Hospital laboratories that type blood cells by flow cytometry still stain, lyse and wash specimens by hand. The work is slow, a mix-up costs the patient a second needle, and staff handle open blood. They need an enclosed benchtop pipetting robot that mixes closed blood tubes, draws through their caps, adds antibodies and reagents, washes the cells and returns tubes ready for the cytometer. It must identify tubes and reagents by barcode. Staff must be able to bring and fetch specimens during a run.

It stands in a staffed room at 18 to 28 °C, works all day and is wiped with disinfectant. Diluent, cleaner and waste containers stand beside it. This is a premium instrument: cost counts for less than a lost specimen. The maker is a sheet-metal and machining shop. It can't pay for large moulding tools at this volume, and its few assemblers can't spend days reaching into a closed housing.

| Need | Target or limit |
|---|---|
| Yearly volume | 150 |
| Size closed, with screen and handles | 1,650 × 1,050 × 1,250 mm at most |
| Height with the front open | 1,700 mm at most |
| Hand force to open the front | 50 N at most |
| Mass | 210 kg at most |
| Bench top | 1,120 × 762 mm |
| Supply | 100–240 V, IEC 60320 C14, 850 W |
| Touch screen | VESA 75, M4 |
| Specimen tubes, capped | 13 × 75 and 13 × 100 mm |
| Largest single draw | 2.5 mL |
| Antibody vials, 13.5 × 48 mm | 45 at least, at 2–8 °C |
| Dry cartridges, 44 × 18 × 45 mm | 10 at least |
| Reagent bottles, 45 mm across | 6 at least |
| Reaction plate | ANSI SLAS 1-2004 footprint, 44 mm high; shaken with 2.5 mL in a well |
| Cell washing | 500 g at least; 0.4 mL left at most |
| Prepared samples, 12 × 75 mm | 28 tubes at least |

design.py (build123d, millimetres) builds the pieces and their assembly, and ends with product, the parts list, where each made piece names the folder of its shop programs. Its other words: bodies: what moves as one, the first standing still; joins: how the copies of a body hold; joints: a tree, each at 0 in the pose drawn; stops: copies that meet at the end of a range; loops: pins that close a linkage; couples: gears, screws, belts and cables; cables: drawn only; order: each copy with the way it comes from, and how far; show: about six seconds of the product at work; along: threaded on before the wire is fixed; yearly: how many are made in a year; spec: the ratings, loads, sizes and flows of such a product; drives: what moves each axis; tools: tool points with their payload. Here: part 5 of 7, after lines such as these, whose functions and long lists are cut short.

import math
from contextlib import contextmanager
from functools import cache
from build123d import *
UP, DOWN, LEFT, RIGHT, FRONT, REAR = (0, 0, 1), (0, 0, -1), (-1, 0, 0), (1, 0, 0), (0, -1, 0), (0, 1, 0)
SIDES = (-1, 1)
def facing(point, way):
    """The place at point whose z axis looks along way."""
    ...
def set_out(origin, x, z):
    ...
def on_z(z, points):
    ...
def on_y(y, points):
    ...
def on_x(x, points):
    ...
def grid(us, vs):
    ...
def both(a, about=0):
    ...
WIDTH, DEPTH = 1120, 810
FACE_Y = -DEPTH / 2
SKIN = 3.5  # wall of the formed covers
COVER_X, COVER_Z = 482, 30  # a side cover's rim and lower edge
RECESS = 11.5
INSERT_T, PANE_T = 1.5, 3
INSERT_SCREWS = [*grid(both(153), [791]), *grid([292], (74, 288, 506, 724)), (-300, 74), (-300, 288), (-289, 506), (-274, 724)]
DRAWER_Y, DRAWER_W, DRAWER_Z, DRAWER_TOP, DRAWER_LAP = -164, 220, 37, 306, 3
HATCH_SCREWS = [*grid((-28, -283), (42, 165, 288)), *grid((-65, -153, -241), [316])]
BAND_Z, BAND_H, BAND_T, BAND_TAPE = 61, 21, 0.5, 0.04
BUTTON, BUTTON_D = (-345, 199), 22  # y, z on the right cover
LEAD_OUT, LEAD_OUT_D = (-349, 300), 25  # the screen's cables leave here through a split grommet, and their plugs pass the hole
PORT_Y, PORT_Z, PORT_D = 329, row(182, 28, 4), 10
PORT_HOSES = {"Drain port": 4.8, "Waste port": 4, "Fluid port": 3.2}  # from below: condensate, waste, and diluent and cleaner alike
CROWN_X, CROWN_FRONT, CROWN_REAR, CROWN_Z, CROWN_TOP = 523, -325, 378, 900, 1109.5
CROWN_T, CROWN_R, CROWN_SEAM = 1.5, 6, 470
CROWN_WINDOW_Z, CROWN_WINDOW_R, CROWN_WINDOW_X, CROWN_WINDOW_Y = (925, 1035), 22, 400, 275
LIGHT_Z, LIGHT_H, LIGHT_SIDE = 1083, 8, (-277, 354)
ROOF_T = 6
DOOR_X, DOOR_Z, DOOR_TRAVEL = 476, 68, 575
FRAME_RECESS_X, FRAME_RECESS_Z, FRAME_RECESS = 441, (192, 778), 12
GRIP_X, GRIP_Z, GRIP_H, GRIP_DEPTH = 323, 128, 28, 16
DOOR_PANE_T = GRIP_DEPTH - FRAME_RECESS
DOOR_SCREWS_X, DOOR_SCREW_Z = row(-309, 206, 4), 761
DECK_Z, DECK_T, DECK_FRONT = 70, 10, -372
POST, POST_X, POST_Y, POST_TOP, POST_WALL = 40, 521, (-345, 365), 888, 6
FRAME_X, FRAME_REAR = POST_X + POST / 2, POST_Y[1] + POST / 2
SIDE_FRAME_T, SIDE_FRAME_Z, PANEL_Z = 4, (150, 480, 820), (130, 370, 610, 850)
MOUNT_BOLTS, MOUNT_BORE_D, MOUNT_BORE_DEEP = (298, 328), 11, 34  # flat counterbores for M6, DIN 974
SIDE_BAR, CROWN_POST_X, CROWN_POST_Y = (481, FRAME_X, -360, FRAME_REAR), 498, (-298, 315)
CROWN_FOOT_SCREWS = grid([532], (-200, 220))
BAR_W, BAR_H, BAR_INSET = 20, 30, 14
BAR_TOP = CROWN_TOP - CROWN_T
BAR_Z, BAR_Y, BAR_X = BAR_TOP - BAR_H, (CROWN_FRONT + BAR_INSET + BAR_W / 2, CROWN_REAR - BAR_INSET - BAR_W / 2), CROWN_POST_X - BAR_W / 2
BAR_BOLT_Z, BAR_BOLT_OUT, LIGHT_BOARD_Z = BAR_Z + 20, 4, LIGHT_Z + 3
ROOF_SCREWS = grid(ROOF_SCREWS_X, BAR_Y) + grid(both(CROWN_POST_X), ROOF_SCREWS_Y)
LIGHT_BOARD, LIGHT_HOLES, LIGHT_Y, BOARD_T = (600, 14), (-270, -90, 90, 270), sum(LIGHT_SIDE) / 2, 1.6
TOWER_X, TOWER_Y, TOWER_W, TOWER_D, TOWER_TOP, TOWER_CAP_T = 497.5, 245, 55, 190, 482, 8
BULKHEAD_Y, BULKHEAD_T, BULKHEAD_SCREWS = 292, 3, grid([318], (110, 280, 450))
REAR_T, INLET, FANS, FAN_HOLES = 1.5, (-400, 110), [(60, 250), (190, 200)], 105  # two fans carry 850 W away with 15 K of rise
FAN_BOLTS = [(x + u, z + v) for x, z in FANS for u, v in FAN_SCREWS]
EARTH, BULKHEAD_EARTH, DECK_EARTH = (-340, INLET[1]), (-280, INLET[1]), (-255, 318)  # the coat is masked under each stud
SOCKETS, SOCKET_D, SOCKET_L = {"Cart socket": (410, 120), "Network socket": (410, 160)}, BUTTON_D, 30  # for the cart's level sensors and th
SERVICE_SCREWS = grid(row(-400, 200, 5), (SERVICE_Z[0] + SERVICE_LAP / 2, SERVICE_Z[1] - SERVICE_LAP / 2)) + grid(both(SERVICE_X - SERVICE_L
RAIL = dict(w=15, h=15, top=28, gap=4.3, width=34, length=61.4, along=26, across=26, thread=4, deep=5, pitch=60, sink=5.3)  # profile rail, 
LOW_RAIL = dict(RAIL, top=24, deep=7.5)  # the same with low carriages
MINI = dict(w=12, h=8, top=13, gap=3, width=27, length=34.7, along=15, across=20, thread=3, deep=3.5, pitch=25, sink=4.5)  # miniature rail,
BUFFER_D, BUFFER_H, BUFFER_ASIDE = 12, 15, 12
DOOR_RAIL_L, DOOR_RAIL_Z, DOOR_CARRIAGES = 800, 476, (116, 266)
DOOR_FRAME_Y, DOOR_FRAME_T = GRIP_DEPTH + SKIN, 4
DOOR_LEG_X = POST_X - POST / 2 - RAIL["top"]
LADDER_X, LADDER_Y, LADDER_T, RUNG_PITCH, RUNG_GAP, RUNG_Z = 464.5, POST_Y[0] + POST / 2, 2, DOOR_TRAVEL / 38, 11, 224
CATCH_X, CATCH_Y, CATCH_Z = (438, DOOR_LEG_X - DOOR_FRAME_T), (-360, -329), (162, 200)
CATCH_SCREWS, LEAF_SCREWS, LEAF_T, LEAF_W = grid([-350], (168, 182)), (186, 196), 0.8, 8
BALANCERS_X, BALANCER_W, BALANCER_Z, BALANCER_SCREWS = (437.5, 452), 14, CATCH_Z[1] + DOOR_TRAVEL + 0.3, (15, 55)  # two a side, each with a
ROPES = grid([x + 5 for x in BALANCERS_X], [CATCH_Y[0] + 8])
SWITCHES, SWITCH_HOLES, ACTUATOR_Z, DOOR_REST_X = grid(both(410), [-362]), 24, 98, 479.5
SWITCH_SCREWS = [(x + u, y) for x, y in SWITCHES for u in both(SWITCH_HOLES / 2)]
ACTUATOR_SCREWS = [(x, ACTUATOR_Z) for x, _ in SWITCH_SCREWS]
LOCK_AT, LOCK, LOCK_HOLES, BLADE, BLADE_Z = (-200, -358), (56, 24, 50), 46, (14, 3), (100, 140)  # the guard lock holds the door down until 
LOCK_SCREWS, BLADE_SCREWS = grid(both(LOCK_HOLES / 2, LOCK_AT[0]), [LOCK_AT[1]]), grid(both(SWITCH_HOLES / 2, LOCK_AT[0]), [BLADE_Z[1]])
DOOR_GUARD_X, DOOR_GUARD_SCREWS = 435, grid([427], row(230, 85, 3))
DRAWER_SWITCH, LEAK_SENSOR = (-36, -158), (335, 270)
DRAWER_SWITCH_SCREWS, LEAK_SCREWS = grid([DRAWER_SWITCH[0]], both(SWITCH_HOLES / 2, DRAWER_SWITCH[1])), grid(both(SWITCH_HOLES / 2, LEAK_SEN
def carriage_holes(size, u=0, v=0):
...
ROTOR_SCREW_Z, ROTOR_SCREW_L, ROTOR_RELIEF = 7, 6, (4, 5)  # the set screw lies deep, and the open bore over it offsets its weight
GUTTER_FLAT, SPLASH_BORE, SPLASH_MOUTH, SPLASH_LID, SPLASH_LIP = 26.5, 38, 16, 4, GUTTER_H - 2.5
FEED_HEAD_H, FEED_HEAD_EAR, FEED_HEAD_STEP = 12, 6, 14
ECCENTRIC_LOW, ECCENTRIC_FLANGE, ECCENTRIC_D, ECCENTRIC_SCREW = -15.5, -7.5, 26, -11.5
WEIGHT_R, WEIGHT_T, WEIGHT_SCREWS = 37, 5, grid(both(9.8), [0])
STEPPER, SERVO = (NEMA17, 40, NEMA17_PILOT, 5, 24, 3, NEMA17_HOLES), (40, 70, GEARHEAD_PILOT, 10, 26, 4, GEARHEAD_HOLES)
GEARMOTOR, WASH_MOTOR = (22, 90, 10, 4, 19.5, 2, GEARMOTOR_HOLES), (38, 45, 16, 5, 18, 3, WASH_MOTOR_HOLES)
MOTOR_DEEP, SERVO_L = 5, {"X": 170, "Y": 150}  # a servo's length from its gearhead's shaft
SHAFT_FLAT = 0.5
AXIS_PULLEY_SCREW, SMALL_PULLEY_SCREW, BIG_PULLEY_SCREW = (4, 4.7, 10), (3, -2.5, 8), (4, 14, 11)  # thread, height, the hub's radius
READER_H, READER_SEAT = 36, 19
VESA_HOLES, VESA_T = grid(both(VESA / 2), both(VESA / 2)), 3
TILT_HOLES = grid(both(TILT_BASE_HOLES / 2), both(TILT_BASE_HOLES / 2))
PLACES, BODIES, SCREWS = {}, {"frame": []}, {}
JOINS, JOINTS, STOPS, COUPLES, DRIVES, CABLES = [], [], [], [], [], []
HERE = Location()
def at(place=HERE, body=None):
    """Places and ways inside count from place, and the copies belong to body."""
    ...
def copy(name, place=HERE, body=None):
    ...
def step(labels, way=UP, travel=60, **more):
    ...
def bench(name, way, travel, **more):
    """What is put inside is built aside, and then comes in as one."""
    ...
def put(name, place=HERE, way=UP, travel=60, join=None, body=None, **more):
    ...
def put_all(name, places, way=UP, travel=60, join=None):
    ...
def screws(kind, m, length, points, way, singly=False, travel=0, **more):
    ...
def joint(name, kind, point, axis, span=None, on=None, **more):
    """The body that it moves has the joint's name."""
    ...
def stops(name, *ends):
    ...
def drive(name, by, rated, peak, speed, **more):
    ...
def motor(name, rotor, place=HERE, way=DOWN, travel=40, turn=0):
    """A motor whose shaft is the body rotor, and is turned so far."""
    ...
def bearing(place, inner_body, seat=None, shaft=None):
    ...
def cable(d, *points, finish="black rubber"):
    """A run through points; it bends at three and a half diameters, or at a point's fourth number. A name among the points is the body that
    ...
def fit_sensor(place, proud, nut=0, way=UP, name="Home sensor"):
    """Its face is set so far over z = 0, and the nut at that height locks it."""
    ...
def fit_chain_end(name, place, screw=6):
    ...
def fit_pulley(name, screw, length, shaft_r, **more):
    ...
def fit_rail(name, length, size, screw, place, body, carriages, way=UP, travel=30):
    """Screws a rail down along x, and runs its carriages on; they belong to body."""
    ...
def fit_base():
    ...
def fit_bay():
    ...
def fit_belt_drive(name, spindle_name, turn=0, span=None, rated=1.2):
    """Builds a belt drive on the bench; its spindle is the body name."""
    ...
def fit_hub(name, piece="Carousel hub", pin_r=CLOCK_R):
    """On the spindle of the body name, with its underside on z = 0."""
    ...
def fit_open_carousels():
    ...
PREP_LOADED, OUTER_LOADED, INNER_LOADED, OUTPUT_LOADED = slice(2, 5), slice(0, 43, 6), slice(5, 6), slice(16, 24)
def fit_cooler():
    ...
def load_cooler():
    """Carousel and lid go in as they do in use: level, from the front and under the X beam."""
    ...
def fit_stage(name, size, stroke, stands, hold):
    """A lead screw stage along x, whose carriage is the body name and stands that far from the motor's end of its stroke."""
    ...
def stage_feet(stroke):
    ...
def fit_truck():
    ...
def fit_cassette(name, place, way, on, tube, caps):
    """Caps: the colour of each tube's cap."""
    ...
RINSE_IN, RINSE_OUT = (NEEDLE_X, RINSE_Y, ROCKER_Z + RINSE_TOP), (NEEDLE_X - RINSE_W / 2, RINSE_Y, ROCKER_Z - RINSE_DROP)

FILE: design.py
def fit_transport():
    with bench("specimen transport", UP, 100):
        tray = put("Tray", Pos(0, 0, SHELF_Z))
        with at(set_out((NEEDLE_X, PIERCER_REAR, TRAY_Z), FRONT, UP)):
            x = fit_stage("piercer", "Piercer", PIERCE, 0, stage_feet(PIERCE))
            with at(Pos(x, 0, STAGE_TOP), "piercer"):
                holder = put("Needle holder")
                screws("Cap", 3, 45, on_z(MAGNET_HEAD_H, carriage_holes(MINI)), UP)
                put("Needle", facing((NEEDLE_L - NEEDLE_TAIL, 0, NEEDLE_UP), LEFT), RIGHT, 40, (holder, "glue"))
        put("Rinse block", Pos(NEEDLE_X, RINSE_Y, TRAY_Z), FRONT, 10)
        put("Hose barb", facing(RINSE_OUT, LEFT), LEFT, 10)
        put("Hose barb", Pos(RINSE_IN), UP, 10)
        put("Lane key", Pos(LANE_IN + KEY_X, 0, TRAY_Z))
        screws("Countersunk", 2, 6, on_z(SHELF_Z, grid([LANE_IN + KEY_X], KEY_SCREWS)), DOWN)
        half = (CRADLE_X[1] - CRADLE_X[0]) / 2
        with bench("rocker", UP, 90), at(Pos(NEEDLE_X, ROCKER_Y, ROCKER_Z)):
            with at(body="rocker"):
                cradle = put("Cradle")
                with bench("ledge", FRONT, 50), at(Pos(0, 0, -CRADLE_HALF)):
                    put("Ledge", Pos(0, CRADLE_W / 2))
                    put("Ball plunger", Pos(0, DETENT_Y, DETENT_Z), DOWN, 15)
                screws("Button", 4, 10, on_y(CRADLE_W / 2 + CRADLE_T, [(u, v - CRADLE_HALF) for u, v in LEDGE_SCREWS]), REAR)
                back = CRADLE_W / 2 + CRADLE_T
                fit_sensor(facing((0, back, SEAT_SENSOR[1] - CRADLE_HALF), FRONT), back - SEAT_SENSOR[0], -SENSOR_NUT, DOWN, "Cassette sensor")
                put_all("Cheek", [Pos(s * (half - CHEEK_T / 2)) for s in SIDES], FRONT, 50)
                screws("Button", 4, 10, on_y(CRADLE_W / 2 + CRADLE_T, grid(both(half - CHEEK_T / 2), CHEEK_SCREWS)), REAR)
                put("Rocker stub", facing((CHEEK_T - half, 0, 0), LEFT), LEFT, 20)
                screws("Set", 5, 10, [(CHEEK_T / 2 - half, -BEARING[0] / 2 - 10, 0)], FRONT)
            put("Rocker upright", Pos(UPRIGHT_X - NEEDLE_X, 0, -CRADLE_HALF), LEFT, 20)
            with bench("rocker drive", RIGHT, 20), at(set_out((half + HUB_TOP, 0, 0), REAR, LEFT)):
                fit_belt_drive("rocker", "Spindle", 90, (0, ROCK))
                put("Drive upright", set_out((0, CRADLE_HALF, -DRIVE_T), DOWN, FRONT), DOWN, 30)
                screws("Cap", 5, 25, on_z(0, DRIVE_FEET), UP)
            with at(body="rocker"):
                screws("Set", 5, 10, [(half - CHEEK_T / 2, -SPINDLE_FLAT - 10, 0)], FRONT)
        put("Hood wall", Pos(WALL_X, 0, TRAY_Z))
        put("Lane guide", Pos(0, 0, TRAY_Z))
        put("Lane divider", Pos(DIVIDER_X, 0, TRAY_Z + LANE_GUIDE_T))
        screws("Countersunk", 4, 20, on_z(SHELF_Z, DIVIDER_FEET), DOWN)
        put("Hood post", Pos(HOOD_POST[0], HOOD_Y[0], TRAY_Z))
        put("Sill", Pos(0, sum(SILL[2:4]) / 2, TRAY_Z))
        put("Lane rail", Pos(GUARD_X[1], 0, TRAY_Z))
        screws("Countersunk", 4, 12, on_z(SHELF_Z, TRAY_UNDER_SCREWS), DOWN)
        screws("Button", 4, 16, [(WALL_X - WALL_T / 2, POST_TIE[0], TRAY_Z + POST_TIE[1])], LEFT)
        fit_reader(*TRAY_READER, TRAY_Z + LANE_GUIDE_T)
        for x, y in zip((DIVIDER_X, WALL_X), LANE_SENSORS):
            fit_sensor(facing((x + WALL_T / 2, y, TRAY_Z + LANE_SENSOR_Z), RIGHT), SENSOR_L - WALL_T, name="Cassette sensor")
    screws("Button", 5, 12, on_z(TRAY_Z, TRAY_FEET), UP)
    with at(body="rocker"):
        fit_cassette("rocked cassette", Pos(NEEDLE_X, ROCKER_Y, TRAY_Z), FRONT, cradle, "Short tube", ["Purple"] * 3)
    fit_cassette("long cassette", Pos(LANE_IN, LANE_FRONT + LANE_PITCH, TRAY_Z), UP, tray, "Long tube", ["Purple"] * 5)
    fit_cassette("input cassette", Pos(LANE_IN, LANE_FRONT, TRAY_Z), UP, tray, "Short tube", ["Purple", "Green"] * 2 + ["Purple"])
    fit_cassette("output cassette", Pos(LANE_OUT, LANE_FRONT, TRAY_Z), UP, tray, "Short tube", ["Lavender"] * 5)
    put("Bay guard", way=RIGHT, travel=30)
    screws("Button", 3, 10, on_x(GUARD_X[1] + GUARD_T, grid(GUARD_SCREWS, GUARD_SCREW_Z[:1])), RIGHT)
    put("Bottle holder", Pos(*BUFFER_BOTTLE_AT, TRAY_Z))
    screws("Button", 3, 6, on_z(TRAY_Z + HOOD_T, [(BUFFER_BOTTLE_AT[0] + u, BUFFER_BOTTLE_AT[1]) for u in HOLDER_SCREWS]), UP)
    put("Hood", Pos(0, 0, HOOD_TOP), UP, 210)
    screws("Button", 3, 6, on_x(GUARD_X[0] + GUARD_T, grid(GUARD_SCREWS, GUARD_SCREW_Z[1:])), RIGHT)
    put("Visor", Pos(0, 0, HOOD_TOP))
    screws("Button", 4, 10, on_z(HOOD_TOP + HOOD_T, [(WALL_X, WALL_SCREWS[0]), (DIVIDER_X, DIVIDER_SCREWS[0])]), UP)
    screws("Button", 4, 10, on_z(HOOD_TOP, [(WALL_X, WALL_SCREWS[1]), (DIVIDER_X, DIVIDER_SCREWS[1])]), UP)


def load_bottle():
    """It goes in last, as it does in use."""
    with bench("buffer bottle", UP, 0, path=BOTTLE_WAY, aside=dict.fromkeys(BODIES["door"], [0, 0, DOOR_TRAVEL])), at(Pos(*BUFFER_BOTTLE_AT, TRAY_Z + HOOD_T)):
        put("Buffer bottle", join=("Bottle holder-1", "rests"))
        put("Bottle cap", Pos(0, 0, BUFFER_BOTTLE[2]), UP, BUFFER_BOTTLE[2] + 10)

WASH_OUT = (WASH_BLOCK_AT[0] + WASH_OUTLET[0], WASH_BLOCK_AT[1] + WASH_BLOCK[1] / 2, PLATE_T + WASH_OUTLET[1])
WASH_IN = (WASH_WELLS[1][0], WASH_WELLS[1][1] + WASH_FOOT[1][1], WASH_FOOT_Z + GALLERY_Z)


def fit_washers():
    with at(Pos(0, 0, WASH_Z)):
        with bench("washers", UP, 70):
            put("Wash table")
            for k, centre in enumerate(WASHERS, 1):
                name = f"washer {k}"
                with at(Pos(*centre)):
                    drive(name, motor("Wash motor", name), 0.05, 0.15, 48000)
                    screws("Countersunk", 3, 8, on_z(PLATE_T, WASH_MOTOR_HOLES), UP)
                with at(Pos(*centre, PLATE_T)):
                    with at(body=name):
                        put("Wash rotor", travel=20)
                        screws("Set", 3, ROTOR_SCREW_L, [(0, WASH_MOTOR[3] / 2 - SHAFT_FLAT + ROTOR_SCREW_L, ROTOR_SCREW_Z)], REAR)
                    put("Gutter")
                    put("Hose barb", facing((0, GUTTER_FLAT, GUTTER_H / 2), REAR), REAR, 10)
                    put("Splash housing")
                    screws("Cap", 3, 20, on_z(-PLATE_T, WASHER_SCREWS), DOWN)
                    with bench(name + " head", UP, 30):
                        head = put("Feed head", Pos(0, 0, WASHER_H))
                        put("Feed tube", Pos(FEED_TUBE_AT), UP, 50, (head, "glue"))
                    screws("Cap", 3, 10, on_z(WASHER_H + FEED_HEAD_EAR, FEED_HEAD_SCREWS), UP)
            with bench("wash block", UP, WELL_TUBE[2]):
                wash = put("Wash block", Pos(*WASH_BLOCK_AT, PLATE_T))
                wells = put_all("Well tube", [Pos(*p, WELL_FLOOR) for p in WASH_WELLS], DOWN, 20, (wash, "press"))
            foot = put("Wash foot", Pos(*WASH_WELLS[1], WASH_FOOT_Z), DOWN, 15)
            JOINS.extend([well, foot, "press"] for well in wells)
            put("Long barb", facing(WASH_IN, REAR), REAR, 15)
            put("Long barb", facing(WASH_OUT, REAR), REAR, 15)
            screws("Cap", 4, 16, on_z(0, [(WASH_BLOCK_AT[0] + u, WASH_BLOCK_AT[1] + v) for u, v in WASH_BLOCK_SCREWS]), DOWN)
        screws("Countersunk", 5, 16, on_z(PLATE_T, WASH_FEET), UP)


SHAKER_SENSOR_Z = NEST_Z + ECCENTRIC_FLANGE - 1


def fit_shaker():
    x, y = SHAKER_AT
    with bench("shaker", UP, 60):
        put("Bridge", Pos(0, 0, SHELF_Z))
        fit_sensor(Pos(x + SHAKER_SENSOR, y, SHELF_Z + PLATE_T), SHAKER_SENSOR_Z - SHELF_Z - PLATE_T, way=DOWN)
        pads = [(x + u, y + v) for u, v in PADS]
        put_all("Thrust pad", [Pos(*p, SHELF_Z + PLATE_T) for p in pads], UP, 20)
        screws("Button", 3, 12, on_z(SHELF_Z, pads), DOWN)
        put("Guide shoe", Pos(x + ORBIT, y, SHELF_Z + PLATE_T), body="shoe")
        put_all("Shoulder screw", [Pos(x + u, y + v, SHELF_Z + PLATE_T) for u, v in SHOE_SCREWS], UP, 20)
        joint("shoe", "slide", (x + SHOE_SCREWS[0][0], y, SHELF_Z + PLATE_T + SHOE_T / 2), RIGHT, (-2 * ORBIT, 0))
        drive("shaker", motor("Stepper", "shaker", Pos(x, y, SHELF_Z)), 0.1, 0.3, 6000)
        screws("Countersunk", 3, 8, on_z(SHELF_Z + PLATE_T, [(x + u, y + v) for u, v in NEMA17_HOLES]), UP)
        with at(Pos(x + ORBIT, y, NEST_Z)):
            with bench("nest", UP, 30), at(body="plate nest"):
                nest = put("Nest")
                _, lower = bearing(facing((0, 0, 0), DOWN), "shaker", nest)
                put_all("Grooved pin", [facing((*p, NEST_FLOOR - 1), DOWN) for p in GUIDE_PINS], UP, 35, (nest, "press"))
                put_all("Bumper", [Pos(*p, NEST_H - BUMPER_H) for p in BUMPERS], UP, 10, (nest, "glue"))
                with bench("eccentric", DOWN, 20), at(body="shaker"):
                    crank = put("Eccentric")
                    put("Counterweight", Pos(0, 0, ECCENTRIC_FLANGE), UP, 30)
                    screws("Countersunk", 3, 12, on_z(ECCENTRIC_FLANGE + WEIGHT_T, WEIGHT_SCREWS), UP)
                JOINS.append([lower, crank, "press"])  # a sleeve through the empty upper seat backs this ring
                bearing(Pos(0, 0, NEST_SEAT), "shaker", nest, crank)  # pressed on both rings at once, with nest and eccentric on a stepped anvil
            with at(body="shaker"):
                screws("Set", 3, 10, [(-ORBIT, STEPPER[3] / 2 - SHAFT_FLAT + 10, ECCENTRIC_SCREW)], REAR)
            joint("plate nest", "hinge", (0, 0, 0), UP, on="shaker")
    screws("Button", 5, 16, on_z(SHELF_Z + PLATE_T, BRIDGE_FEET), UP)
    with at(Pos(x + ORBIT, y, NEST_Z + NEST_FLOOR), "plate nest"):
        plate = put("Well plate", travel=20, join=(nest, "rests"))
        put("Plate lid", Pos(0, 0, WELL_PLATE[2]), UP, 20, (plate, "rests"))


def fit_drawer():
    inner = SLIDE_SPAN / 2 - SLIDE_T
    with bench("drawer", UP, 60), at(Pos(0, DRAWER_Y)):
        with at(Pos(0, 0, DRAWER_FLOOR), "drawer"):
            put("Drawer tray")
            put_all("Hexagon spacer", [Pos(*p, DRAWER_T) for p in OUTPUT_FEET])
            screws("Button", 5, 12, on_z(0, OUTPUT_FEET), DOWN)
            put("Door actuator", Pos(*DRAWER_ACTUATOR, DRAWER_T) * Rot(0, 0, 90))
            screws("Button", 3, 6, on_z(DRAWER_T + 3, DRAWER_ACTUATOR_SCREWS), UP)
            put("Drawer wall", Pos(DRAWER_WALL_X, 0, DRAWER_T))
            screws("Button", 3, 6, on_z(DRAWER_T + 2, DRAWER_WALL_SCREWS), UP)
        for turn, runner in ((0, "drawer runner"), (180, "front drawer runner")):
            with at(Pos(SLIDE_X) * Rot(0, 0, turn)):
                place = Pos(0, SLIDE_SPAN / 2, SLIDE_Z)
                step([copy(f"Slide {name} member", place, body) for name, body in (("outer", "frame"), ("middle", runner), ("inner", "drawer"))], REAR, 20)
                with at(body="drawer"):
                    screws("Button", 4, 8, on_y(inner - DRAWER_T, grid(SLIDE_SCREWS, [SLIDE_Z])), FRONT)
                bracket = put("Slide bracket", Pos(0, SLIDE_SPAN / 2, DECK_Z), REAR, 20)
                if not turn:
                    put("Cable bush", facing((DRAWER_LEAD_IN[0] - SLIDE_X, SLIDE_SPAN / 2 + 4, DRAWER_LEAD_IN[1]), REAR), REAR, 30, (bracket, "press"))
                screws("Button", 4, 8, on_y(SLIDE_SPAN / 2 + 4, grid(SLIDE_SCREWS, [SLIDE_Z])), REAR)
    screws("Button", 4, 12, on_z(DECK_Z + 4, SLIDE_FEET), UP)
    joint("drawer runner", "slide", (SLIDE_X, DRAWER_Y, SLIDE_Z), LEFT, (0, DRAWER_TRAVEL / 2))
    joint("drawer", "slide", (SLIDE_X, DRAWER_Y, SLIDE_Z), LEFT, (0, DRAWER_TRAVEL / 2), on="drawer runner")
    joint("front drawer runner", "slide", (SLIDE_X, DRAWER_Y - SLIDE_SPAN / 2, SLIDE_Z), LEFT, (0, DRAWER_TRAVEL / 2), after={"drawer runner": DRAWER_TRAVEL / 2})
    name = "output carousel"
    with at(Pos(OUTPUT_X, DRAWER_Y, DRAWER_FLOOR + OUTPUT_DRIVE_Z) * Rot(0, 0, 180), "drawer"):
        with bench(name + " drive", UP, 80):
            fit_belt_drive(name, "Spindle")
        screws("Cap", 5, 25, on_z(0, DRIVE_FEET), UP)
        with at(Pos(0, 0, HUB_TOP)):
            plate = fit_hub(name, "Output hub", OUTPUT_CLOCK_R)
        with at(Pos(0, 0, HUB_TOP + HUB_T), name):
            carousel = put("Output carousel", travel=40, join=(plate, "rests"))
            put_all("Output tube", [Pos(*p, 5) for p in OUTPUT_TUBES[OUTPUT_LOADED]], UP, 40, (carousel, "rests"))


def fit_reader(x, y, turn, z):
    put("Barcode reader", Pos(x, y, z) * Rot(0, 0, turn), UP, 20)
    screws("Cap", 5, 25, [(x, y, z + READER_SEAT)], UP)


def fit_valve_cover():
    put("Valve cover", Pos(VALVE_AT[0], BULKHEAD_Y, VALVE_AT[1]), FRONT)
    screws("Button", 3, 6, on_y(BULKHEAD_Y - HOOD_T, VALVE_COVER_SCREWS), FRONT)


def fit_deck():
    put_all("Door switch", [Pos(*p, DECK_Z) for p in SWITCHES])
    fit_drawer()
    put("Drawer latch", Pos(*LATCH_AT, DECK_Z) * Rot(0, 0, 90), RIGHT, 30)
    put("Door switch", Pos(*DRAWER_SWITCH, DECK_Z) * Rot(0, 0, 90))
    put("Door lock", Pos(*LOCK_AT, DECK_Z))
    screws("Button", 4, 12, on_z(DECK_Z + 5, SWITCH_SCREWS + LATCH_SCREWS + DRAWER_SWITCH_SCREWS + LOCK_SCREWS), UP)
    fit_truck()
    for name, points in PILLARS.items():
        put_all(name, [Pos(*p, DECK_Z) for p in points], UP, 20)
    for x, y, turn, length in READERS:
        fit_reader(x, y, turn, DECK_Z + length)


# ---------------------------------------------------------------- gantry


def fit_axis(name, size, centres, carriage):
    """Servo, idler, belt and belt clamp of a beam whose top is z = 0: the servo stands at the origin, and the idler lies along -x."""
    rotor, idler = name + " motor", name + " idler"
    under = -BEAM_LID - SERVO_PLATE[2]
    with bench(name + " servo", RIGHT, SERVO_L[size] + 50):
        put("Servo plate", Pos(0, 0, under))
        case, shaft = motor(f"{size} servo", rotor, Pos(0, 0, under), turn=-90)
        screws("Countersunk", 4, 8, on_z(-BEAM_LID, GEARHEAD_HOLES), UP)
    screws("Cap", 4, 12, on_z(0, SERVO_HOLES), UP)
    with at(Rot(0, 0, -90), rotor):
        wheel = fit_pulley("Axis pulley", AXIS_PULLEY_SCREW, 6, SERVO[3] / 2)
    _, loose = step([copy("Idler axle", Pos(-centres)), copy("Idler", Pos(-centres), idler)], UP, 20)
    joint(idler, "hinge", (-centres, 0, 0), UP)
    belt = put(f"{size} belt", Pos(-centres, 0, BELT_Z), in_place="wound")
    side = 1 if size == "X" else -1
    with at(Rot(0, 0, 90 - side * 90) * Pos(side * carriage, PULLEY_R + BELT_T), name):
        clamp = put("Belt clamp")
        put("Belt jaw")
        screws("Cap", 3, 10, on_y(-JAW_T, grid(CLAMP_SCREWS, [CLAMP_SCREW_Z])), FRONT)
    COUPLES.append({"follows": rotor, "drive": name, "between": [wheel, clamp], "belt": belt, "ratio": -side * 360 / (PULLEY_TEETH * PULLEY_PITCH)})
    COUPLES.append({"follows": idler, "drive": rotor, "between": [loose, wheel], "belt": belt})
    return case, shaft


HOME_PROUD = RAIL["gap"] - 0.8


def fit_x_stop(side):
    with at(Pos(side * STOP_X, STOP_Y) * Rot(0, 0, 180 * (side < 0))):
        put("Stop block", travel=30)
        screws("Cap", 4, 16, on_z(STOP_T, grid(STOP_SCREWS, [0])), UP)
        return put("Buffer", facing((0, 0, STOP_AXIS), LEFT), LEFT, 20)


def fit_x_axis():
    put("X beam", Pos(0, X_BEAM_Y, X_BEAM_Z))
    screws("Cap", 6, 12, on_z(X_BEAM_Z + BEAM_FLOOR, grid(both(TOWER_X), [X_BEAM_Y + v for v in X_BEAM_BOLTS])), UP)
    with at(Pos(0, X_BEAM_Y, X_BEAM_TOP)):
        put("Chain tray", Pos(0, X_BEAM / 2))
        screws("Button", 4, 8, on_y(X_BEAM / 2 + CHAIN_TRAY_T, grid(CHAIN_TRAY_SCREWS, [-22])), REAR)
        fit_chain_end("X chain", Pos(X_CHAIN_ENDS[0], CHAIN_Y - X_BEAM_Y, CHAIN_FLOOR - X_BEAM_TOP))
        put("Cable gland", facing((X_LEAD[0], X_BEAM / 2, X_LEAD[1] - X_BEAM), REAR), REAR, 12)
        fit_sensor(Pos(*X_HOME), HOME_PROUD)
        carriages = [fit_rail("X", X_RAIL_L, RAIL, 16, Pos(0, v), "arm", [PROBE_X + u for u in X_CARRIAGES])[1] for v in X_RAIL_Y][0]
        buffers = [fit_x_stop(s) for s in SIDES]
        with at(Pos(X_PULLEY)):
            drive("arm", fit_axis("arm", "X", 2 * X_PULLEY, PROBE_X - X_PULLEY), 100, 250, 500)
        span = [x - PROBE_X for x in REACH_X]
        joint("arm", "slide", (PROBE_X, 0, RAIL["top"]), RIGHT, span)
        stops("arm", *zip(span, carriages, buffers))


SENSOR_BAR_Z, Z_SENSOR_PROUD = HEAD_Z[0] - GUIDE_T - SENSOR_BAR_H, TIP_BLOCK_X[0] - 1 - HEAD_X - HEAD_T


def fit_head():
    with bench("head", RIGHT, 40):
        plate = put("Head plate", Pos(HEAD_X))
        for z, way in zip(HEAD_Z, (DOWN, UP)):
            put_all("Guide dowel", [Pos(HEAD_X + HEAD_T / 2, y, z - DOWEL[1] / 2) for y in HEAD_DOWELS], way, 12, (plate, "press"))
        brackets = [Pos(PINION_X, y + BRACKET_Y, z) for y, z in zip(PROBES, PINION_Z)]
        put_all("Motor bracket", brackets, RIGHT)
        screws("Countersunk", 3, 16, on_x(HEAD_X, BRACKET_SCREWS), LEFT)
    screws("Cap", 4, 12, on_x(HEAD_X + HEAD_T, carriage_holes(RAIL, Y_CARRIAGE, Y_RAIL_Z)), RIGHT)
    motors = []
    for k, place in enumerate(brackets, 1):
        with at(place):
            motors.append(motor("Probe motor", f"pinion {k}", set_out((0, BRACKET_T, 0), RIGHT, FRONT), travel=30))
            screws("Countersunk", 2, 8, on_y(0, GEARMOTOR_HOLES), FRONT)
    top, ties = HEAD_Z[1] + GUIDE_T, grid([HEAD_X + HEAD_T / 2], HEAD_SCREWS)
    lower = put("Lower guide", Pos(0, 0, HEAD_Z[0] - GUIDE_T), DOWN, 20)
    with bench("probe sensors", DOWN, 20):
        put("Sensor bar", Pos(HEAD_X, 0, SENSOR_BAR_Z))
        for y in PROBES:
            fit_sensor(facing((HEAD_X + HEAD_T, y, SENSOR_BAR_Z + Z_SENSOR), RIGHT), Z_SENSOR_PROUD)
    screws("Cap", 4, 40, on_z(SENSOR_BAR_Z, ties), DOWN)
    with bench("upper guide", UP, 20):
        upper = put("Upper guide", Pos(0, 0, HEAD_Z[1]))
        fit_chain_end("Chain end", set_out((Y_CHAIN_X, Y_CHAIN_ENDS[1], HEAD_Z[1]), REAR, DOWN), 12)
    put_all("Hose grommet", [Pos(HOSE_X, y, top) for y in PROBES], UP, 10, (upper, "press"))
    screws("Countersunk", 3, 16, on_z(top, [(Y_BELT_X + PULLEY_R + BELT_T + CLAMP_T / 2, Y_CLAMP + u) for u in CLAMP_BOLTS]), UP)
    for k, (y, z) in reversed(list(enumerate(zip(PROBES, PINION_Z), 1))):
        name, rotor = f"probe {k}", f"pinion {k}"
        with at(Pos(0, y), name):
            rack = put("Rack", Pos(0, 0, RACK_Z[0]), UP, 180)
            with bench(name, FRONT, 60, aside={rack: [0, 0, 25]}):
                sleeve = put("Probe sleeve", Pos(0, 0, TIP_BLOCK_Z[0]))
                put("Probe", Pos(0, 0, PROBE_TIP), DOWN, 50, (sleeve, "glue"))
                put("Tube nut", Pos(0, 0, TIP_BLOCK_Z[0] + SLEEVE_SHANK), UP, 12)
                tip = put("Tip block", Pos(0, 0, TIP_BLOCK_Z[0]), UP, 30)
                screws("Set", 3, 6, [(SLEEVE_D / 2 + 6, 0, TIP_BLOCK_Z[0] + SLEEVE_SCREW)], RIGHT)
            screws("Set", 4, 12, on_x(TIP_BLOCK_X[1], grid([0], (TIP_BLOCK_Z[1] - 6, TIP_BLOCK_Z[1] - 14))), RIGHT)
            collar = put("Rack collar", Pos(0, 0, COLLAR_Z), UP, 20)
            screws("Set", 4, 8, [(12, 0, COLLAR_Z + COLLAR_H / 2)], RIGHT)
            put("Hose grommet", Pos(0, 0, RACK_Z[1]), UP, 10, (rack, "press"))
        with at(set_out((PINION_X, y + PINION_W / 2, z), RIGHT, FRONT), rotor):
            pinion = put("Pinion", travel=20)
            screws("Set", 3, 5, [(0, GEARMOTOR[3] / 2 - SHAFT_FLAT + 5, PINION_L - 3.5)], REAR)
        joint(name, "slide", (0, y, z), UP, REACH_Z, after=OVER_OUTPUT)
        stops(name, (REACH_Z[0], collar, upper), (REACH_Z[1], tip, lower))
        COUPLES.append({"follows": rotor, "drive": name, "ratio": -360 / (TOOTH * PINION_TEETH), "between": [pinion, rack]})
        drive(name, motors[k - 1], 30, 45, 250, brake=True)
    put("Tower cover", Pos(0, 0, top), UP, 250)
    screws("Cap", 4, 20, on_z(top + ARM_T, ties), UP)


OVER_OUTPUT = {"arm": OUTPUT_X - PROBE_X + 45, "head": DRAWER_Y - PROBE_Y}


def fit_arm():
    top = SADDLE_Z + SADDLE_T
    with at(Pos(PROBE_X), "arm"):
        with bench("arm", UP, 40):
            put("Y beam", Pos(0, 0, Y_BEAM_Z))
            put("Saddle", Pos(0, X_BEAM_Y, SADDLE_Z), DOWN)
            screws("Countersunk", 5, 20, on_z(SADDLE_Z, Y_BEAM_BOLTS), DOWN)
        screws("Countersunk", 4, 16, on_z(top, [p for u in X_CARRIAGES for v in X_RAIL_Y for p in carriage_holes(RAIL, u, X_BEAM_Y + v)]), UP)
        screws("Countersunk", 3, 16, on_z(top, grid(CLAMP_BOLTS, [X_BEAM_Y + PULLEY_R + BELT_T + CLAMP_T / 2])), UP)
        put("Chain bracket", Pos(0, 0, top))
        screws("Button", 4, 10, on_z(top + CHAIN_TRAY_T, CHAIN_BRACKET_SCREWS), UP)
        fit_chain_end("Chain end", Pos(X_CHAIN_ENDS[1], CHAIN_Y, CHAIN_SHELF))
        put("Y chain tray", Pos(0, 0, top))
        screws("Button", 4, 10, on_z(top + ARM_T, Y_TRAY_SCREWS), UP)
        fit_chain_end("Y chain", set_out((Y_CHAIN_X, Y_CHAIN_ENDS[0], top + ARM_T), REAR, UP))
        rail = set_out((Y_BEAM_X[1], Y_RAIL_Y, Y_RAIL_Z), REAR, RIGHT)
        with at(rail):
            fit_sensor(Pos(Y_RAIL_L / 2 - 20, 13), HOME_PROUD)
            _, (carriage,) = fit_rail("Y", Y_RAIL_L, RAIL, 16, HERE, "head", [PROBE_Y + Y_CARRIAGE - Y_RAIL_Y])
            buffers = put_all("Buffer", [Pos(u, -BUFFER_ASIDE) for u in both(Y_RAIL_L / 2 + BUFFER_D / 2)], UP, 20)
        with at(set_out((Y_BELT_X, Y_PULLEYS[1], Y_BEAM_TOP), REAR, UP)):
            drive("head", fit_axis("head", "Y", Y_PULLEYS[1] - Y_PULLEYS[0], PROBE_Y + Y_CLAMP - Y_PULLEYS[1]), 50, 120, 400)
        span = [y - PROBE_Y for y in REACH_Y]
        joint("head", "slide", (HEAD_X, PROBE_Y + Y_CARRIAGE, Y_RAIL_Z), REAR, span)
        stops("head", *zip(span, [carriage] * 2, buffers))
        with at(Pos(0, PROBE_Y), "head"):
            fit_head()
        put("Arm cover", way=FRONT, travel=660)
        screws("Button", 4, 6, on_x(-SADDLE_X - ARM_T, ARM_LEFT_SCREWS), LEFT)
        screws("Button", 4, 10, on_x(SADDLE_X + ARM_T, grid(ARM_RIGHT_SCREWS, [SADDLE_Z + SADDLE_T / 2])), RIGHT)


# ---------------------------------------------------------------- door, crown, covers and screen


def fit_door_guides():
    put_all("Buffer", [Pos(s * DOOR_REST_X, POST_Y[0], DECK_Z) for s in SIDES], UP, 20)
    for s, side, name, size in zip(SIDES, ("left", "right"), ("Door", "Floating"), (RAIL, LOW_RAIL)):
        fit_rail(name, DOOR_RAIL_L, size, 16, set_out((s * (POST_X - POST / 2), POST_Y[0], DOOR_RAIL_Z), UP, (-s, 0, 0)), "door", [z - DOOR_RAIL_Z for z in DOOR_CARRIAGES], RIGHT, DOOR_RAIL_L + 20)
        with bench(f"{side} door springs", REAR, 20):
            put("Ladder", Pos(0, LADDER_Y + LADDER_T * (s < 0)) * Rot(0, 0, 180 * (s < 0)))
            put_all("Door balancer", [Pos(s * x, LADDER_Y, BALANCER_Z) for x in BALANCERS_X], FRONT)
            screws("Button", 4, 8, on_y(LADDER_Y + LADDER_T, [(s * x, BALANCER_Z + v) for x in BALANCERS_X for v in BALANCER_SCREWS]), REAR)
        screws("Button", 4, 8, on_y(LADDER_Y + LADDER_T, grid([s * POST_X], PANEL_Z)), REAR)


def fit_door():
    with at(body="door"):
        with bench("door", FRONT, 100, path=[[0, -4, 0], [0, 0, 300], [0, -100, 0]]):
            put("Door skin", Pos(0, FACE_Y))
            put("Door pane", Pos(0, FACE_Y + FRAME_RECESS + SKIN), REAR, 80)
            put("Door frame", Pos(0, FACE_Y + DOOR_FRAME_Y), REAR, 80)
            screws("Countersunk", 4, 12, on_y(FACE_Y + FRAME_RECESS, grid(DOOR_SCREWS_X, [DOOR_SCREW_Z])), FRONT)
            screws("Countersunk", 4, 8, on_y(FACE_Y + GRIP_DEPTH, grid(DOOR_SCREWS_X, [GRIP_Z])), FRONT)
            back, catches, leaves = FACE_Y + DOOR_FRAME_Y + DOOR_FRAME_T, [], []
            put_all("Door actuator", [set_out((x, back, ACTUATOR_Z), LEFT, REAR) for x, _ in SWITCHES], REAR)
            put("Lock blade", Pos(LOCK_AT[0], back), REAR)
            screws("Button", 3, 6, on_y(back + 3, ACTUATOR_SCREWS + BLADE_SCREWS), REAR)
            put("Door guard", Pos(0, back), REAR)
            screws("Button", 3, 8, on_y(back + DOOR_PANE_T, DOOR_GUARD_SCREWS), REAR)
            for s, name in zip(SIDES, ("Left catch", "Right catch")):
                catches.append(put(name, Pos(s * CATCH_X[1]), REAR))
                screws("Countersunk", 4, 12, on_x(s * DOOR_LEG_X, CATCH_SCREWS), (s, 0, 0))
                leaves.append(put("Detent leaf", Pos(s * LADDER_X, CATCH_Y[1]), REAR))
                screws("Button", 3, 6, on_y(CATCH_Y[1] + LEAF_T, grid([s * LADDER_X], LEAF_SCREWS)), REAR)
                screws("Button", 4, 6, on_z(CATCH_Z[1], [(s * x, y) for x, y in ROPES]), UP)
        away = [[0, 0, 400], [0, 200, 0], [0, 0, 650]]
        screws("Button", 4, 8, on_x(DOOR_FRAME_T - DOOR_LEG_X, DOOR_BOLTS), RIGHT, path=[[42, 0, 0], *away])
        step([copy("Shoulder screw", facing(p, LEFT)) for p in on_x(POST_X - POST / 2 - LOW_RAIL["top"], DOOR_BOLTS)], path=[[-30, 0, 0], [0, 0, 12], [-17.5, 0, 0], *away])
    joint("door", "slide", (0, POST_Y[0], DOOR_CARRIAGES[0]), UP, (0, DOOR_TRAVEL), holds_by=[leaves[0], "Ladder-1"])
    stops("door", (0, "Door carriage-1", "Buffer-1"), (DOOR_TRAVEL, catches[0], "Door balancer-1"))


def fit_light(place):
    with at(place):
        put("Light board", travel=10)
        screws("Button", 3, 8, on_z(BOARD_T, grid(LIGHT_HOLES, [0])), UP)

def fit_crown():
    with bench("crown frame", UP, 60):
        put("Crossbar", Pos(0, sum(BAR_Y) / 2, BAR_Z))
        for y, turn in zip(BAR_Y, (0, 180)):
            with at(Pos(0, y) * Rot(0, 0, turn)):
                put("Crown long bar", Pos(0, 0, BAR_Z), FRONT)
                screws("Cap", 5, 30, [(0, -BAR_W / 2, BAR_BOLT_Z)], FRONT)
                fit_light(set_out((0, -BAR_W / 2, LIGHT_BOARD_Z), RIGHT, FRONT))
        for s, name in zip(SIDES, ("Left bar", "Right bar")):
            out, x = (s, 0, 0), s * CROWN_POST_X
            put("Crown side bar", Pos(x, 0, BAR_Z), out)
            screws("Cap", 5, 30, on_x(x + s * BAR_W / 2, grid(CROWN_BOLTS_Y, [BAR_BOLT_Z])), out)
            fit_light(set_out((x + s * BAR_W / 2, LIGHT_Y, LIGHT_BOARD_Z), (0, s, 0), out))
            put_all("Crown post", [Pos(x, y, CROWN_Z) for y in CROWN_POST_Y], DOWN)
            screws("Countersunk", 6, 45, on_z(BAR_TOP, grid([x], CROWN_POST_Y)), UP)
            put(name, Pos(s * POST_X, 0, POST_TOP), DOWN)
            screws("Cap", 8, 25, on_z(POST_TOP, grid([x], CROWN_POST_Y)), DOWN)
    screws("Countersunk", 8, 25, on_z(CROWN_Z, grid(both(POST_X), POST_Y)), UP, singly=True)
    window_z = sum(CROWN_WINDOW_Z) / 2
    for y, turn in ((CROWN_FRONT, 0), (CROWN_REAR, 180)):
        with at(Pos(0, y) * Rot(0, 0, turn)), bench(f"crown panel {turn // 180 + 1}", FRONT, 60):
            panel = put("Crown front")
            put("Crown front pane", set_out((0, CROWN_T, window_z), LEFT, REAR), REAR, 40, (panel, "glue"))
            put("Front diffuser", set_out((0, CROWN_T, LIGHT_Z), LEFT, REAR), REAR, 40, (panel, "glue"))
    for s, name in zip(SIDES, ("Crown left", "Crown right")):
        inward = (-s, 0, 0)
        with at(Pos(s * CROWN_X)), bench(name.lower(), (s, 0, 0), 80):
            panel = put(name)
            put("Crown side pane", set_out((-s * CROWN_T, 0, window_z), (0, -s, 0), inward), inward, 60, (panel, "glue"))
            put("Side diffuser", set_out((-s * CROWN_T, LIGHT_Y, LIGHT_Z), (0, -s, 0), inward), inward, 60, (panel, "glue"))
        screws("Button", 4, 10, on_z(CROWN_Z + CROWN_T, [(s * x, y) for x, y in CROWN_FOOT_SCREWS]), UP)


def fit_roof():
    put("Roof", Pos(0, 0, CROWN_TOP))
    screws("Button", 4, 16, on_z(CROWN_TOP + ROOF_T, ROOF_SCREWS), UP)


def fit_rear():
    put("Rear panel", Pos(0, FRAME_REAR), REAR)
    screws("Button", 4, 8, on_y(FRAME_REAR + REAR_T, grid(both(POST_X), PANEL_Z)), REAR)


SERVICE_Y = FRAME_REAR + REAR_T


def fit_service_panel():
    inside, out = lambda x, z: set_out((x, SERVICE_Y, z), RIGHT, FRONT), SERVICE_Y + REAR_T
    with bench("service panel", REAR, 70):
        put("Service panel", Pos(0, SERVICE_Y))
        put_all("Fan", [inside(*p) for p in FANS], FRONT)
        put("Mains inlet", inside(*INLET), FRONT)
        put("Earth stud", inside(*EARTH), FRONT)
        screws("Button", 4, 10, on_y(out, FAN_BOLTS), REAR)
        screws("Button", 4, 8, on_y(out, [EARTH]), REAR)
        screws("Button", 3, 8, on_y(out, grid([INLET[0]], both(20, INLET[1]))), REAR)
        step([copy(name, facing((x, out, z), REAR)) for name, (x, z) in SOCKETS.items()], REAR, SOCKET_L + 10)
        put_all("Button nut", [inside(*p) for p in SOCKETS.values()], FRONT, SOCKET_L + 10)
    screws("Button", 3, 6, on_y(out, SERVICE_SCREWS), REAR)


def fit_sides():
    floor = WIDTH / 2 - RECESS
    for s, side in zip(SIDES, ("Left", "Right")):
        out, layer = (s, 0, 0), lambda x, t: Pos(s * x - t * (s < 0))
        put(f"{side} frame", layer(FRAME_X, SIDE_FRAME_T), out)
        screws("Button", 5, 10, on_x(s * (FRAME_X + SIDE_FRAME_T), grid(POST_Y, SIDE_FRAME_Z)), out)
        with bench(f"{side.lower()} cover", out, 100):
            cover = put(f"{side} cover", Pos(s * COVER_X))
            for name, y in (("Front band", -1), ("Rear band", 1)):
                put(name, Pos(s * (COVER_X + BAND_TAPE), y * BAND_TAPE, BAND_Z) * Rot(0, 180 * (s < 0), 0), (s, y, 0), 20, (cover, "glue"))
            if s > 0:
                x = WIDTH / 2
                put("Port panel", Pos(x), out)
                step([copy(name, facing((x + INSERT_T, PORT_Y, z), out)) for name, z in zip([*PORT_HOSES, "Fluid port"], PORT_Z)], out, 20)
                put_all("Port nut", [facing((x - SKIN, PORT_Y, z), LEFT) for z in PORT_Z], LEFT, 20)
                put("Power button", facing((x, *BUTTON), out), out, 20)
                put("Button nut", facing((x - SKIN, *BUTTON), LEFT), LEFT, 20)
                put("Split grommet", facing((x, *LEAD_OUT), out), out, 20, (cover, "press"))
        put(f"{side} pane", layer(floor, PANE_T), out, 20)
        insert = put(f"{side} insert", layer(floor + PANE_T, INSERT_T), out, 20)
        screws("Button", 4, 12, on_x(s * DRAWER_X, INSERT_SCREWS + HATCH_SCREWS * (s < 0)), out)
        put(f"{side} band", set_out((s * DRAWER_X, sum(LEFT_BAND if s < 0 else RIGHT_BAND) / 2, BAND_Z), REAR, out), out, 20, (insert, "glue"))
    with at(body="drawer"):
        put("Drawer front", Pos(-DRAWER_X, DRAWER_Y), LEFT, 20)
        put("Handle", Pos(-DRAWER_X - DRAWER_T, HANDLE_Y), LEFT, 20)
        screws("Button", 5, 16, on_x(DRAWER_T - DRAWER_X, grid([HANDLE_Y], HANDLE_Z)), RIGHT, path=[[90, 0, 0], [0, 0, 1050]])


SCREEN_RANGE = (-10, 10)


def fit_screen():
    put("Screen block", Pos(POST_X), FRONT)
    screws("Cap", 6, 30, on_y(MOUNT_Y + MOUNT_BORE_DEEP, grid([POST_X], MOUNT_BOLTS)), FRONT)
    put("Screen arm", Pos(0, MOUNT_Y), FRONT)
    screws("Countersunk", 5, 16, on_y(MOUNT_Y - SCREEN_ARM_T, MOUNT_SCREWS), FRONT)
    holster = put("Holster", Pos(SCANNER_AT), FRONT)
    screws("Button", 4, 10, on_y(MOUNT_Y - SCREEN_ARM_T - 4, HOLSTER_SCREWS), FRONT)
    put("Hand scanner", Pos(SCANNER_AT), UP, 100, (holster, "rests"))
    pivot, tilt = Pos(SCREEN_AT[0], TILT_Y, TILT_Z), Rot(-SCREEN_TILT, 0, 0)
    with bench("screen", FRONT, 60):
        with at(Pos(SCREEN_AT) * tilt, "screen"):
            step([copy("Screen"), copy("Screen glass")])
        mount = step([copy("Tilt base", pivot), copy("Tilt plate", pivot * tilt, "screen")], REAR, 30)
        with at(pivot * tilt, "screen"):
            screws("Button", 4, 10, on_y(VESA_T - TILT_BACK, VESA_HOLES), REAR)
    with at(pivot):
        screws("Button", 4, 10, on_y(MOUNT_Y - TILT_Y, TILT_HOLES), REAR)
        joint("screen", "hinge", (0, 0, 0), LEFT, SCREEN_RANGE, holds_by=list(mount))


for fit in (fit_base, fit_door_guides, fit_bay, fit_deck, fit_cooler, fit_valve_cover, fit_transport, fit_washers, fit_open_carousels, fit_shaker,
            fit_x_axis, load_cooler, fit_arm, fit_crown, fit_door, fit_rear, fit_sides, fit_service_panel, fit_roof, fit_screen, load_bottle):
    fit()


def copies(name, piece):
    return [place * piece for place in PLACES[name]]


# ---------------------------------------------------------------- cables and tubes
# Hoses, their sleeve, the chains' links between their end links and the balancers' ropes stand among the cables, and plugs, tees and cable ties aren't drawn

BAY_Y = BULKHEAD_Y + BULKHEAD_T
UNIT_RIGHT, UNIT_LEFT, UNIT_Y, BLOCK_HALF = SUPPLIES[0][0] + 100, SUPPLIES[0][0] - 100, BAY_Y + 25, 22.5
MOTOR_UNDER, TUBE_Z, SILL_RISE, READER_RUN = SHELF_Z - STEPPER[1], X_BEAM_Z - 13, 14, 80
CHAIN_Z, Y_CHAIN_Z = [z + CHAIN[1] / 2 for z in (CHAIN_FLOOR, CHAIN_SHELF)], (Y_BEAM_Z + ARM_T + CHAIN[1] / 2, HEAD_Z[1] - CHAIN[1] / 2)
X_CHAIN_LINKS, Y_CHAIN_LINKS, SERVO_LEAD_ASIDE, HEAD_LEAD_ASIDE = 30, 20, -9.5, -3.5  # leads and sleeve lie side by side in the chains
CHAIN_BEND, Y_CHAIN_BEND = ((sum(ends) + stands - END_LINK - links * CHAIN_PITCH + math.pi * (high - low) / 2) / 2
                            for ends, stands, links, (low, high) in ((X_CHAIN_ENDS, PROBE_X, X_CHAIN_LINKS, CHAIN_Z), (Y_CHAIN_ENDS, PROBE_Y, Y_CHAIN_LINKS, Y_CHAIN_Z)))
HOSE_SLEEVE_D, HOSE_SLEEVE_X, HOSE_SLEEVE_ASIDE, HOSE_ARCH = 10, 195, 6, 20
NEEDLE_HOSE = 3.2  # its bore of 1.6 grips the needle's tail and the feed tubes
HOSE, WHITE_LEAD, RED_LEAD, BUS_LEAD, SAFETY_LEAD, EARTH_LEAD = "#e8e8e0 plastic", "white rubber", "red rubber", "purple rubber", "yellow rubber", "#7fae2a plastic"


def plug(board, socket, y):
    """From a socket on a drive board, straight out to y."""
    x, z = DRIVE_BOARDS[board][0] - socket[0], DRIVE_BOARDS[board][1] + socket[1]
    return [(x, BAY_Y + BOARD_GAP + BOARD_T, z), (x, y, z)]


def to_gap(start, x, z):
    """Down the bay, and along to the bulkhead's gap at x."""
    u, y, _ = start[-1]
    return [*start, (u, y, z), (x, y, z)]


def to_deck(start, x, z):
    """Through the gap at x, and over its sill down to the height z."""
    return [*to_gap(start, x, z + SILL_RISE), (x, BULKHEAD_Y - 8, z + SILL_RISE), (x, BULKHEAD_Y - 40, z)]


def from_computer(k):
    return [(COMPUTER[0] + 92 - 8 * k, y, COMPUTER[1] - 35) for y in (BAY_Y + 44, 352 + 3 * k)]


def from_fuses(k):
    return [(FUSES[0] + x, BAY_Y + 51 + 5 * k, FUSES[1] - 42) for x in (BLOCK_HALF, 37 + 5 * k)]


def from_logic(k):
    return [(LOGIC_FUSES[0] + 8 * k, BAY_Y + 32 + 6 * k, LOGIC_FUSES[1] - 50)]


def from_relay(k):
    return [(RELAY[0] - 6 + 6 * k, BAY_Y + 20 + 4 * k, RELAY[1] - 50)]


def from_hub(k):
    return [(USB_HUB[0] - 18 + 5 * k, y, USB_HUB[1] - 25) for y in (BAY_Y + 30, 336 + 3 * k)]


def wire_bay():
    (x, z), (motion, logic), (fuse_x, fuse_z), (logic_x, logic_z) = INLET, (s[1] for s in SUPPLIES), FUSES, LOGIC_FUSES
    for k, level in enumerate((motion, logic)):
        cable(7, (x - 24, 362 + 8 * k, z), (UNIT_LEFT - 22, 362 + 8 * k, z), (UNIT_LEFT - 22, 362 + 8 * k, level), (UNIT_LEFT - 22, UNIT_Y - 4, level), (UNIT_LEFT, UNIT_Y - 4, level))
    stud = SERVICE_Y - 14
    cable(3, (x + 24, 360, z), (EARTH[0], 360, z), (EARTH[0], stud, z), finish=EARTH_LEAD)
    cable(3, (EARTH[0] + 5, stud + 3, z), (BULKHEAD_EARTH[0], stud + 3, z), (BULKHEAD_EARTH[0], BAY_Y + 14, z), finish=EARTH_LEAD)
    cable(3, (BULKHEAD_EARTH[0] + 5, BAY_Y + 11, z), (DECK_EARTH[0], BAY_Y + 11, z), (*DECK_EARTH, z - 12), (*DECK_EARTH, DECK_Z + 14), finish=EARTH_LEAD)
    cable(7, (UNIT_RIGHT, UNIT_Y, motion + 20), (-218, UNIT_Y, motion + 20), (-218, UNIT_Y, TUBE_Z), (RELAY[0] - 10, UNIT_Y, TUBE_Z), (RELAY[0] - 10, UNIT_Y, RELAY[1] + 50), finish=RED_LEAD)
    for z in (400, 415):
        cable(7, (RELAY[0] - BLOCK_HALF, 340, z), (fuse_x + BLOCK_HALF, 340, z), finish=RED_LEAD)
    for k in range(3):
        start = plug(k, POWER_PLUG, 330 + 6 * k)
        cable(5, *start, (-53, *start[1][1:]), (-53, start[1][1], 400 - 10 * k), (fuse_x - BLOCK_HALF, start[1][1], 400 - 10 * k), finish=RED_LEAD)
    start = plug(3, POWER_PLUG, 338)
    cable(5, *start, (*start[1][:2], fuse_z - 50), finish=RED_LEAD)
    pumps = RELAY[1] - 60
    cable(6, (fuse_x + BLOCK_HALF, 340, fuse_z - 30), (45, 340, fuse_z - 30), (45, 340, pumps), (PUMP_X[0] - 22, 340, pumps))
    for x in PUMP_X[:3]:
        cable(4, (x + 10, 340, PUMP_Z - 124), (x + 10, 340, PUMP_Z - 145), (x + 36, 340, PUMP_Z - 145), (x + 36, 340, PUMP_Z - 124))
    cable(4, (fuse_x + BLOCK_HALF, 310, fuse_z + 30), (186, 310, fuse_z + 30), (186, 310, TUBE_Z + 2), (186, 274, TUBE_Z + 2), (160, 274, TUBE_Z + 2), (160, 274, 396), (VALVE_AT[0], 274, 396), (VALVE_AT[0], 274, VALVE_AT[1] - 30))
    cable(4, *to_gap(from_fuses(2), 96, 105), (96, 277, 105), (135, 277, 105), (135, 277, WASTE_AT[1] - 30))
    cable(4, (185, 283, WASTE_AT[1] - 30), (185, 283, 104), (SOURCE_AT[0], 283, 104), (SOURCE_AT[0], 283, SOURCE_AT[1] - SOURCE[1] / 2))
    for k, (x, z) in enumerate(FLUID_PUMPS):
        cable(3, *to_gap(plug(2, OUTPUT_PLUG, 341 + 3 * k), 215 - 5 * k, 114), (215 - 5 * k, 278 - 4 * k, 114), (x, 278 - 4 * k, 114), (x, 278 - 4 * k, z - 35))

    cable(7, (UNIT_RIGHT, UNIT_Y - 2, logic - 45), (logic_x, UNIT_Y - 2, logic - 45), (logic_x, UNIT_Y - 2, logic_z + 50), finish=RED_LEAD)
    cable(4, (logic_x - 3, 348, logic_z + 50), (logic_x - 3, 348, fuse_z - 50), finish=RED_LEAD)
    cable(5, (logic_x - BLOCK_HALF, 334, logic_z + 32), (UNIT_RIGHT, 334, logic_z + 32), finish=RED_LEAD)
    cable(4, (logic_x + BLOCK_HALF, 315, logic_z - 18), (USB_HUB[0] - BLOCK_HALF, 315, logic_z - 18), finish=RED_LEAD)
    cable(3, (logic_x + BLOCK_HALF, 348, logic_z + 37), (12, 348, logic_z + 37), (12, 348, 345), (RELAY[0] - BLOCK_HALF, 348, 345), finish=RED_LEAD)
    cable(3, (logic_x + 12, BAY_Y + 70, logic_z + 40), (logic_x + 12, 378, logic_z + 40), (FANS[0][0] - 60, 378, logic_z + 40))
    cable(3, (FANS[0][0] + 60, 378, logic_z + 40), (FANS[1][0] - 60, 378, logic_z + 40))

    cable(4, (UNIT_RIGHT, 325, COMPUTER[1] + 15), (-215, 325, COMPUTER[1] + 15), *plug(2, BUS_PLUGS[1], 325)[::-1], finish=BUS_LEAD)
    for k in (2, 1):
        cable(4, *plug(k, BUS_PLUGS[0], 326), *plug(k - 1, BUS_PLUGS[1], 326)[::-1], finish=BUS_LEAD)
    cable(4, *plug(0, BUS_PLUGS[0], 358), (fuse_x - BLOCK_HALF, 358, fuse_z + 46), finish=BUS_LEAD)
    start = plug(3, BUS_PLUGS[1], 330)
    cable(4, *start, (fuse_x + 15, *start[1][1:]), (fuse_x + 15, 330, fuse_z - 50), finish=BUS_LEAD)
    cable(4, (UNIT_RIGHT, 312, COMPUTER[1] + 45), (-212, 312, COMPUTER[1] + 45), (-212, 322, 360), (RELAY[0] - 60, 322, 350), (RELAY[0] - BLOCK_HALF, 322, 350))
    cable(3.5, (USB_HUB[0] - 15, 312, USB_HUB[1] - 35), (USB_HUB[0] - 15, 312, 108), (UNIT_RIGHT - 5, 312, 108), (UNIT_RIGHT - 5, 312, COMPUTER[1] - 50))
    for k, (x, z) in enumerate(SOCKETS.values()):
        port, level, run = UNIT_RIGHT - 20, COMPUTER[1] - 12 + 22 * k, 122 + 10 * k
        cable(5, (port, BAY_Y + 44, level), (port, 376, level), (-215, 376, level), (-150, 376, run), (290, 376, run), (350, 322, z), (x, 322, z), (x, SERVICE_Y + REAR_T - SOCKET_L, z))


def wire_motors():
    def stepper(k, gap, z, *way):
        cable(5, *to_deck(plug(k // 3, MOTOR_PLUGS[k % 3], 368 - 6 * (k // 3) - 2 * (k % 3)), gap, z), *way)

    under = lambda centre, x, z: [(x, centre[1] + DRIVE_C, z), (x, centre[1] + DRIVE_C, MOTOR_UNDER)]
    stepper(0, -56, 75, *under(COOLER_AT, -56, 75))
    stepper(2, PREP_AT[0], 75, *under(PREP_AT, PREP_AT[0], 75))
    stepper(1, 76, 75, (76, 190, 75), (56, 160, 75), *under(DRY_AT[0], 56, 75))
    stepper(3, 211, 75, (211, DRY_AT[1][1] + DRIVE_C, 75), *under(DRY_AT[1], DRY_AT[1][0], 75))
    stepper(4, 50, 81, (50, 225, 81), (12, 225, 81), (12, SHAKER_AT[1], 81), (12, SHAKER_AT[1], 172), (SHAKER_AT[0] + NEMA17 / 2, SHAKER_AT[1], 172))
    stepper(5, 228, 95, (228, FEED_REAR + STAGE_T + STEPPER[1], 95))
    cross = (TRUCK_X + (CROSS_FEED + STAGE_SLACK) / 2 + STAGE_T + STEPPER[1], TRUCK_Y, DECK_Z + STAGE_TOP + STAGE_AXIS)
    x, y, z, bend = cross[0] + 18, -215, DECK_Z + 3, -140  # a loop on the deck rolls along with the truck
    stepper(6, 236, 88, (236, 98, 88), (432, 98, 88), (432, y, z), (x, y, z), (x, bend, z), "truck feed", (x, bend, cross[2]), (x, *cross[1:]), cross)
    stepper(7, 259, 95, (259, 165, 95), (259, 165, TRAY_Z + STAGE_AXIS), (259, PIERCER_REAR + STAGE_T + STEPPER[1], TRAY_Z + STAGE_AXIS))
    rocker = (DRIVE_UPRIGHT_X + STEPPER[1], ROCKER_Y + DRIVE_C + 10, ROCKER_Z)
    stepper(8, 244, 95, (244, 106, 95), (495, 106, 95), (495, rocker[1], 95), (495, *rocker[1:]), rocker)
    (x, z), (up_x, up_y), tied = DRAWER_LEAD_IN, (DRAWER_LEAD_UP[0], DRAWER_Y + DRAWER_LEAD_UP[1]), DRAWER_FLOOR - 2.7  # a loop under the tray rolls out with the drawer
    stepper(9, -348, 76, (-348, 60, 76), (x, 10, z), (x, -64, z, 3), (x, -100, 75), (-180, -100, 75),
            "drawer", (-180, up_y, tied), (up_x, up_y, tied), (up_x, up_y, 115), (up_x, DRAWER_Y - 8, 115), (OUTPUT_X - DRIVE_C - NEMA17 / 2, DRAWER_Y - 8, 115))
    x, y = SHAKER_AT
    cable(2.5, (x + SHAKER_SENSOR, y, SHAKER_SENSOR_Z - SENSOR_L), (x + SHAKER_SENSOR, y, 172), (x - NEMA17 / 2, y, 172))
    for k, (x, y) in enumerate(WASHERS):
        cable(4, *to_deck(from_fuses(k), 251 + 6 * k, 82), (251 + 6 * k, 218 + 6 * k, 82), (x, 218 + 6 * k, 82), (x, y, 82), (x, y, WASH_Z - WASH_MOTOR[1]))


def wire_guards():
    def to_relay(k, gap, z, *way):
        cable(4, *to_deck(from_relay(k), gap, z), *way, finish=SAFETY_LEAD)

    (left, y), (right, _) = SWITCHES
    to_relay(0, 66, 88, (66, 212, 88), (22, 212, 88), (22, -338, 88), (left, -338, 88), (left, y + 9, 88))
    to_relay(1, 61, 88, (61, 217, 88), (17, 217, 88), (17, -280, 88), (17, -325, 104), (LOCK_AT[0], -325, 104), (LOCK_AT[0], LOCK_AT[1] + LOCK[1] / 2, 104))
    to_relay(2, 56, 88, (56, 222, 88), (-4, 222, 88), (-4, DRAWER_SWITCH[1], 88), (DRAWER_SWITCH[0] + 9, DRAWER_SWITCH[1], 88))
    to_relay(3, 219, 82, (219, 112, 82), (462, 112, 82), (462, -335, 82), (right, -335, 82), (right, y + 9, 82))
    x, y = LATCH_AT[0] + 12, LATCH_AT[1]
    cable(3, *to_deck(plug(1, OUTPUT_PLUG, 346), 58, 76), (58, 232, 76), (4, 232, 76), (4, y - 5, 76), (x, y - 5, 76))
    cable(2.5, *to_deck(from_computer(4), -20, 76), (-20, 235, 76), (0, 205, 76), (0, y + 5, 76), (x, y + 5, 76))
    x, y = LEAK_SENSOR
    cable(2.5, *to_gap(from_computer(5), 260, 85), (260, y, 85), (x - 40, y, 85), (x - 7.5, y, DECK_Z + 10))
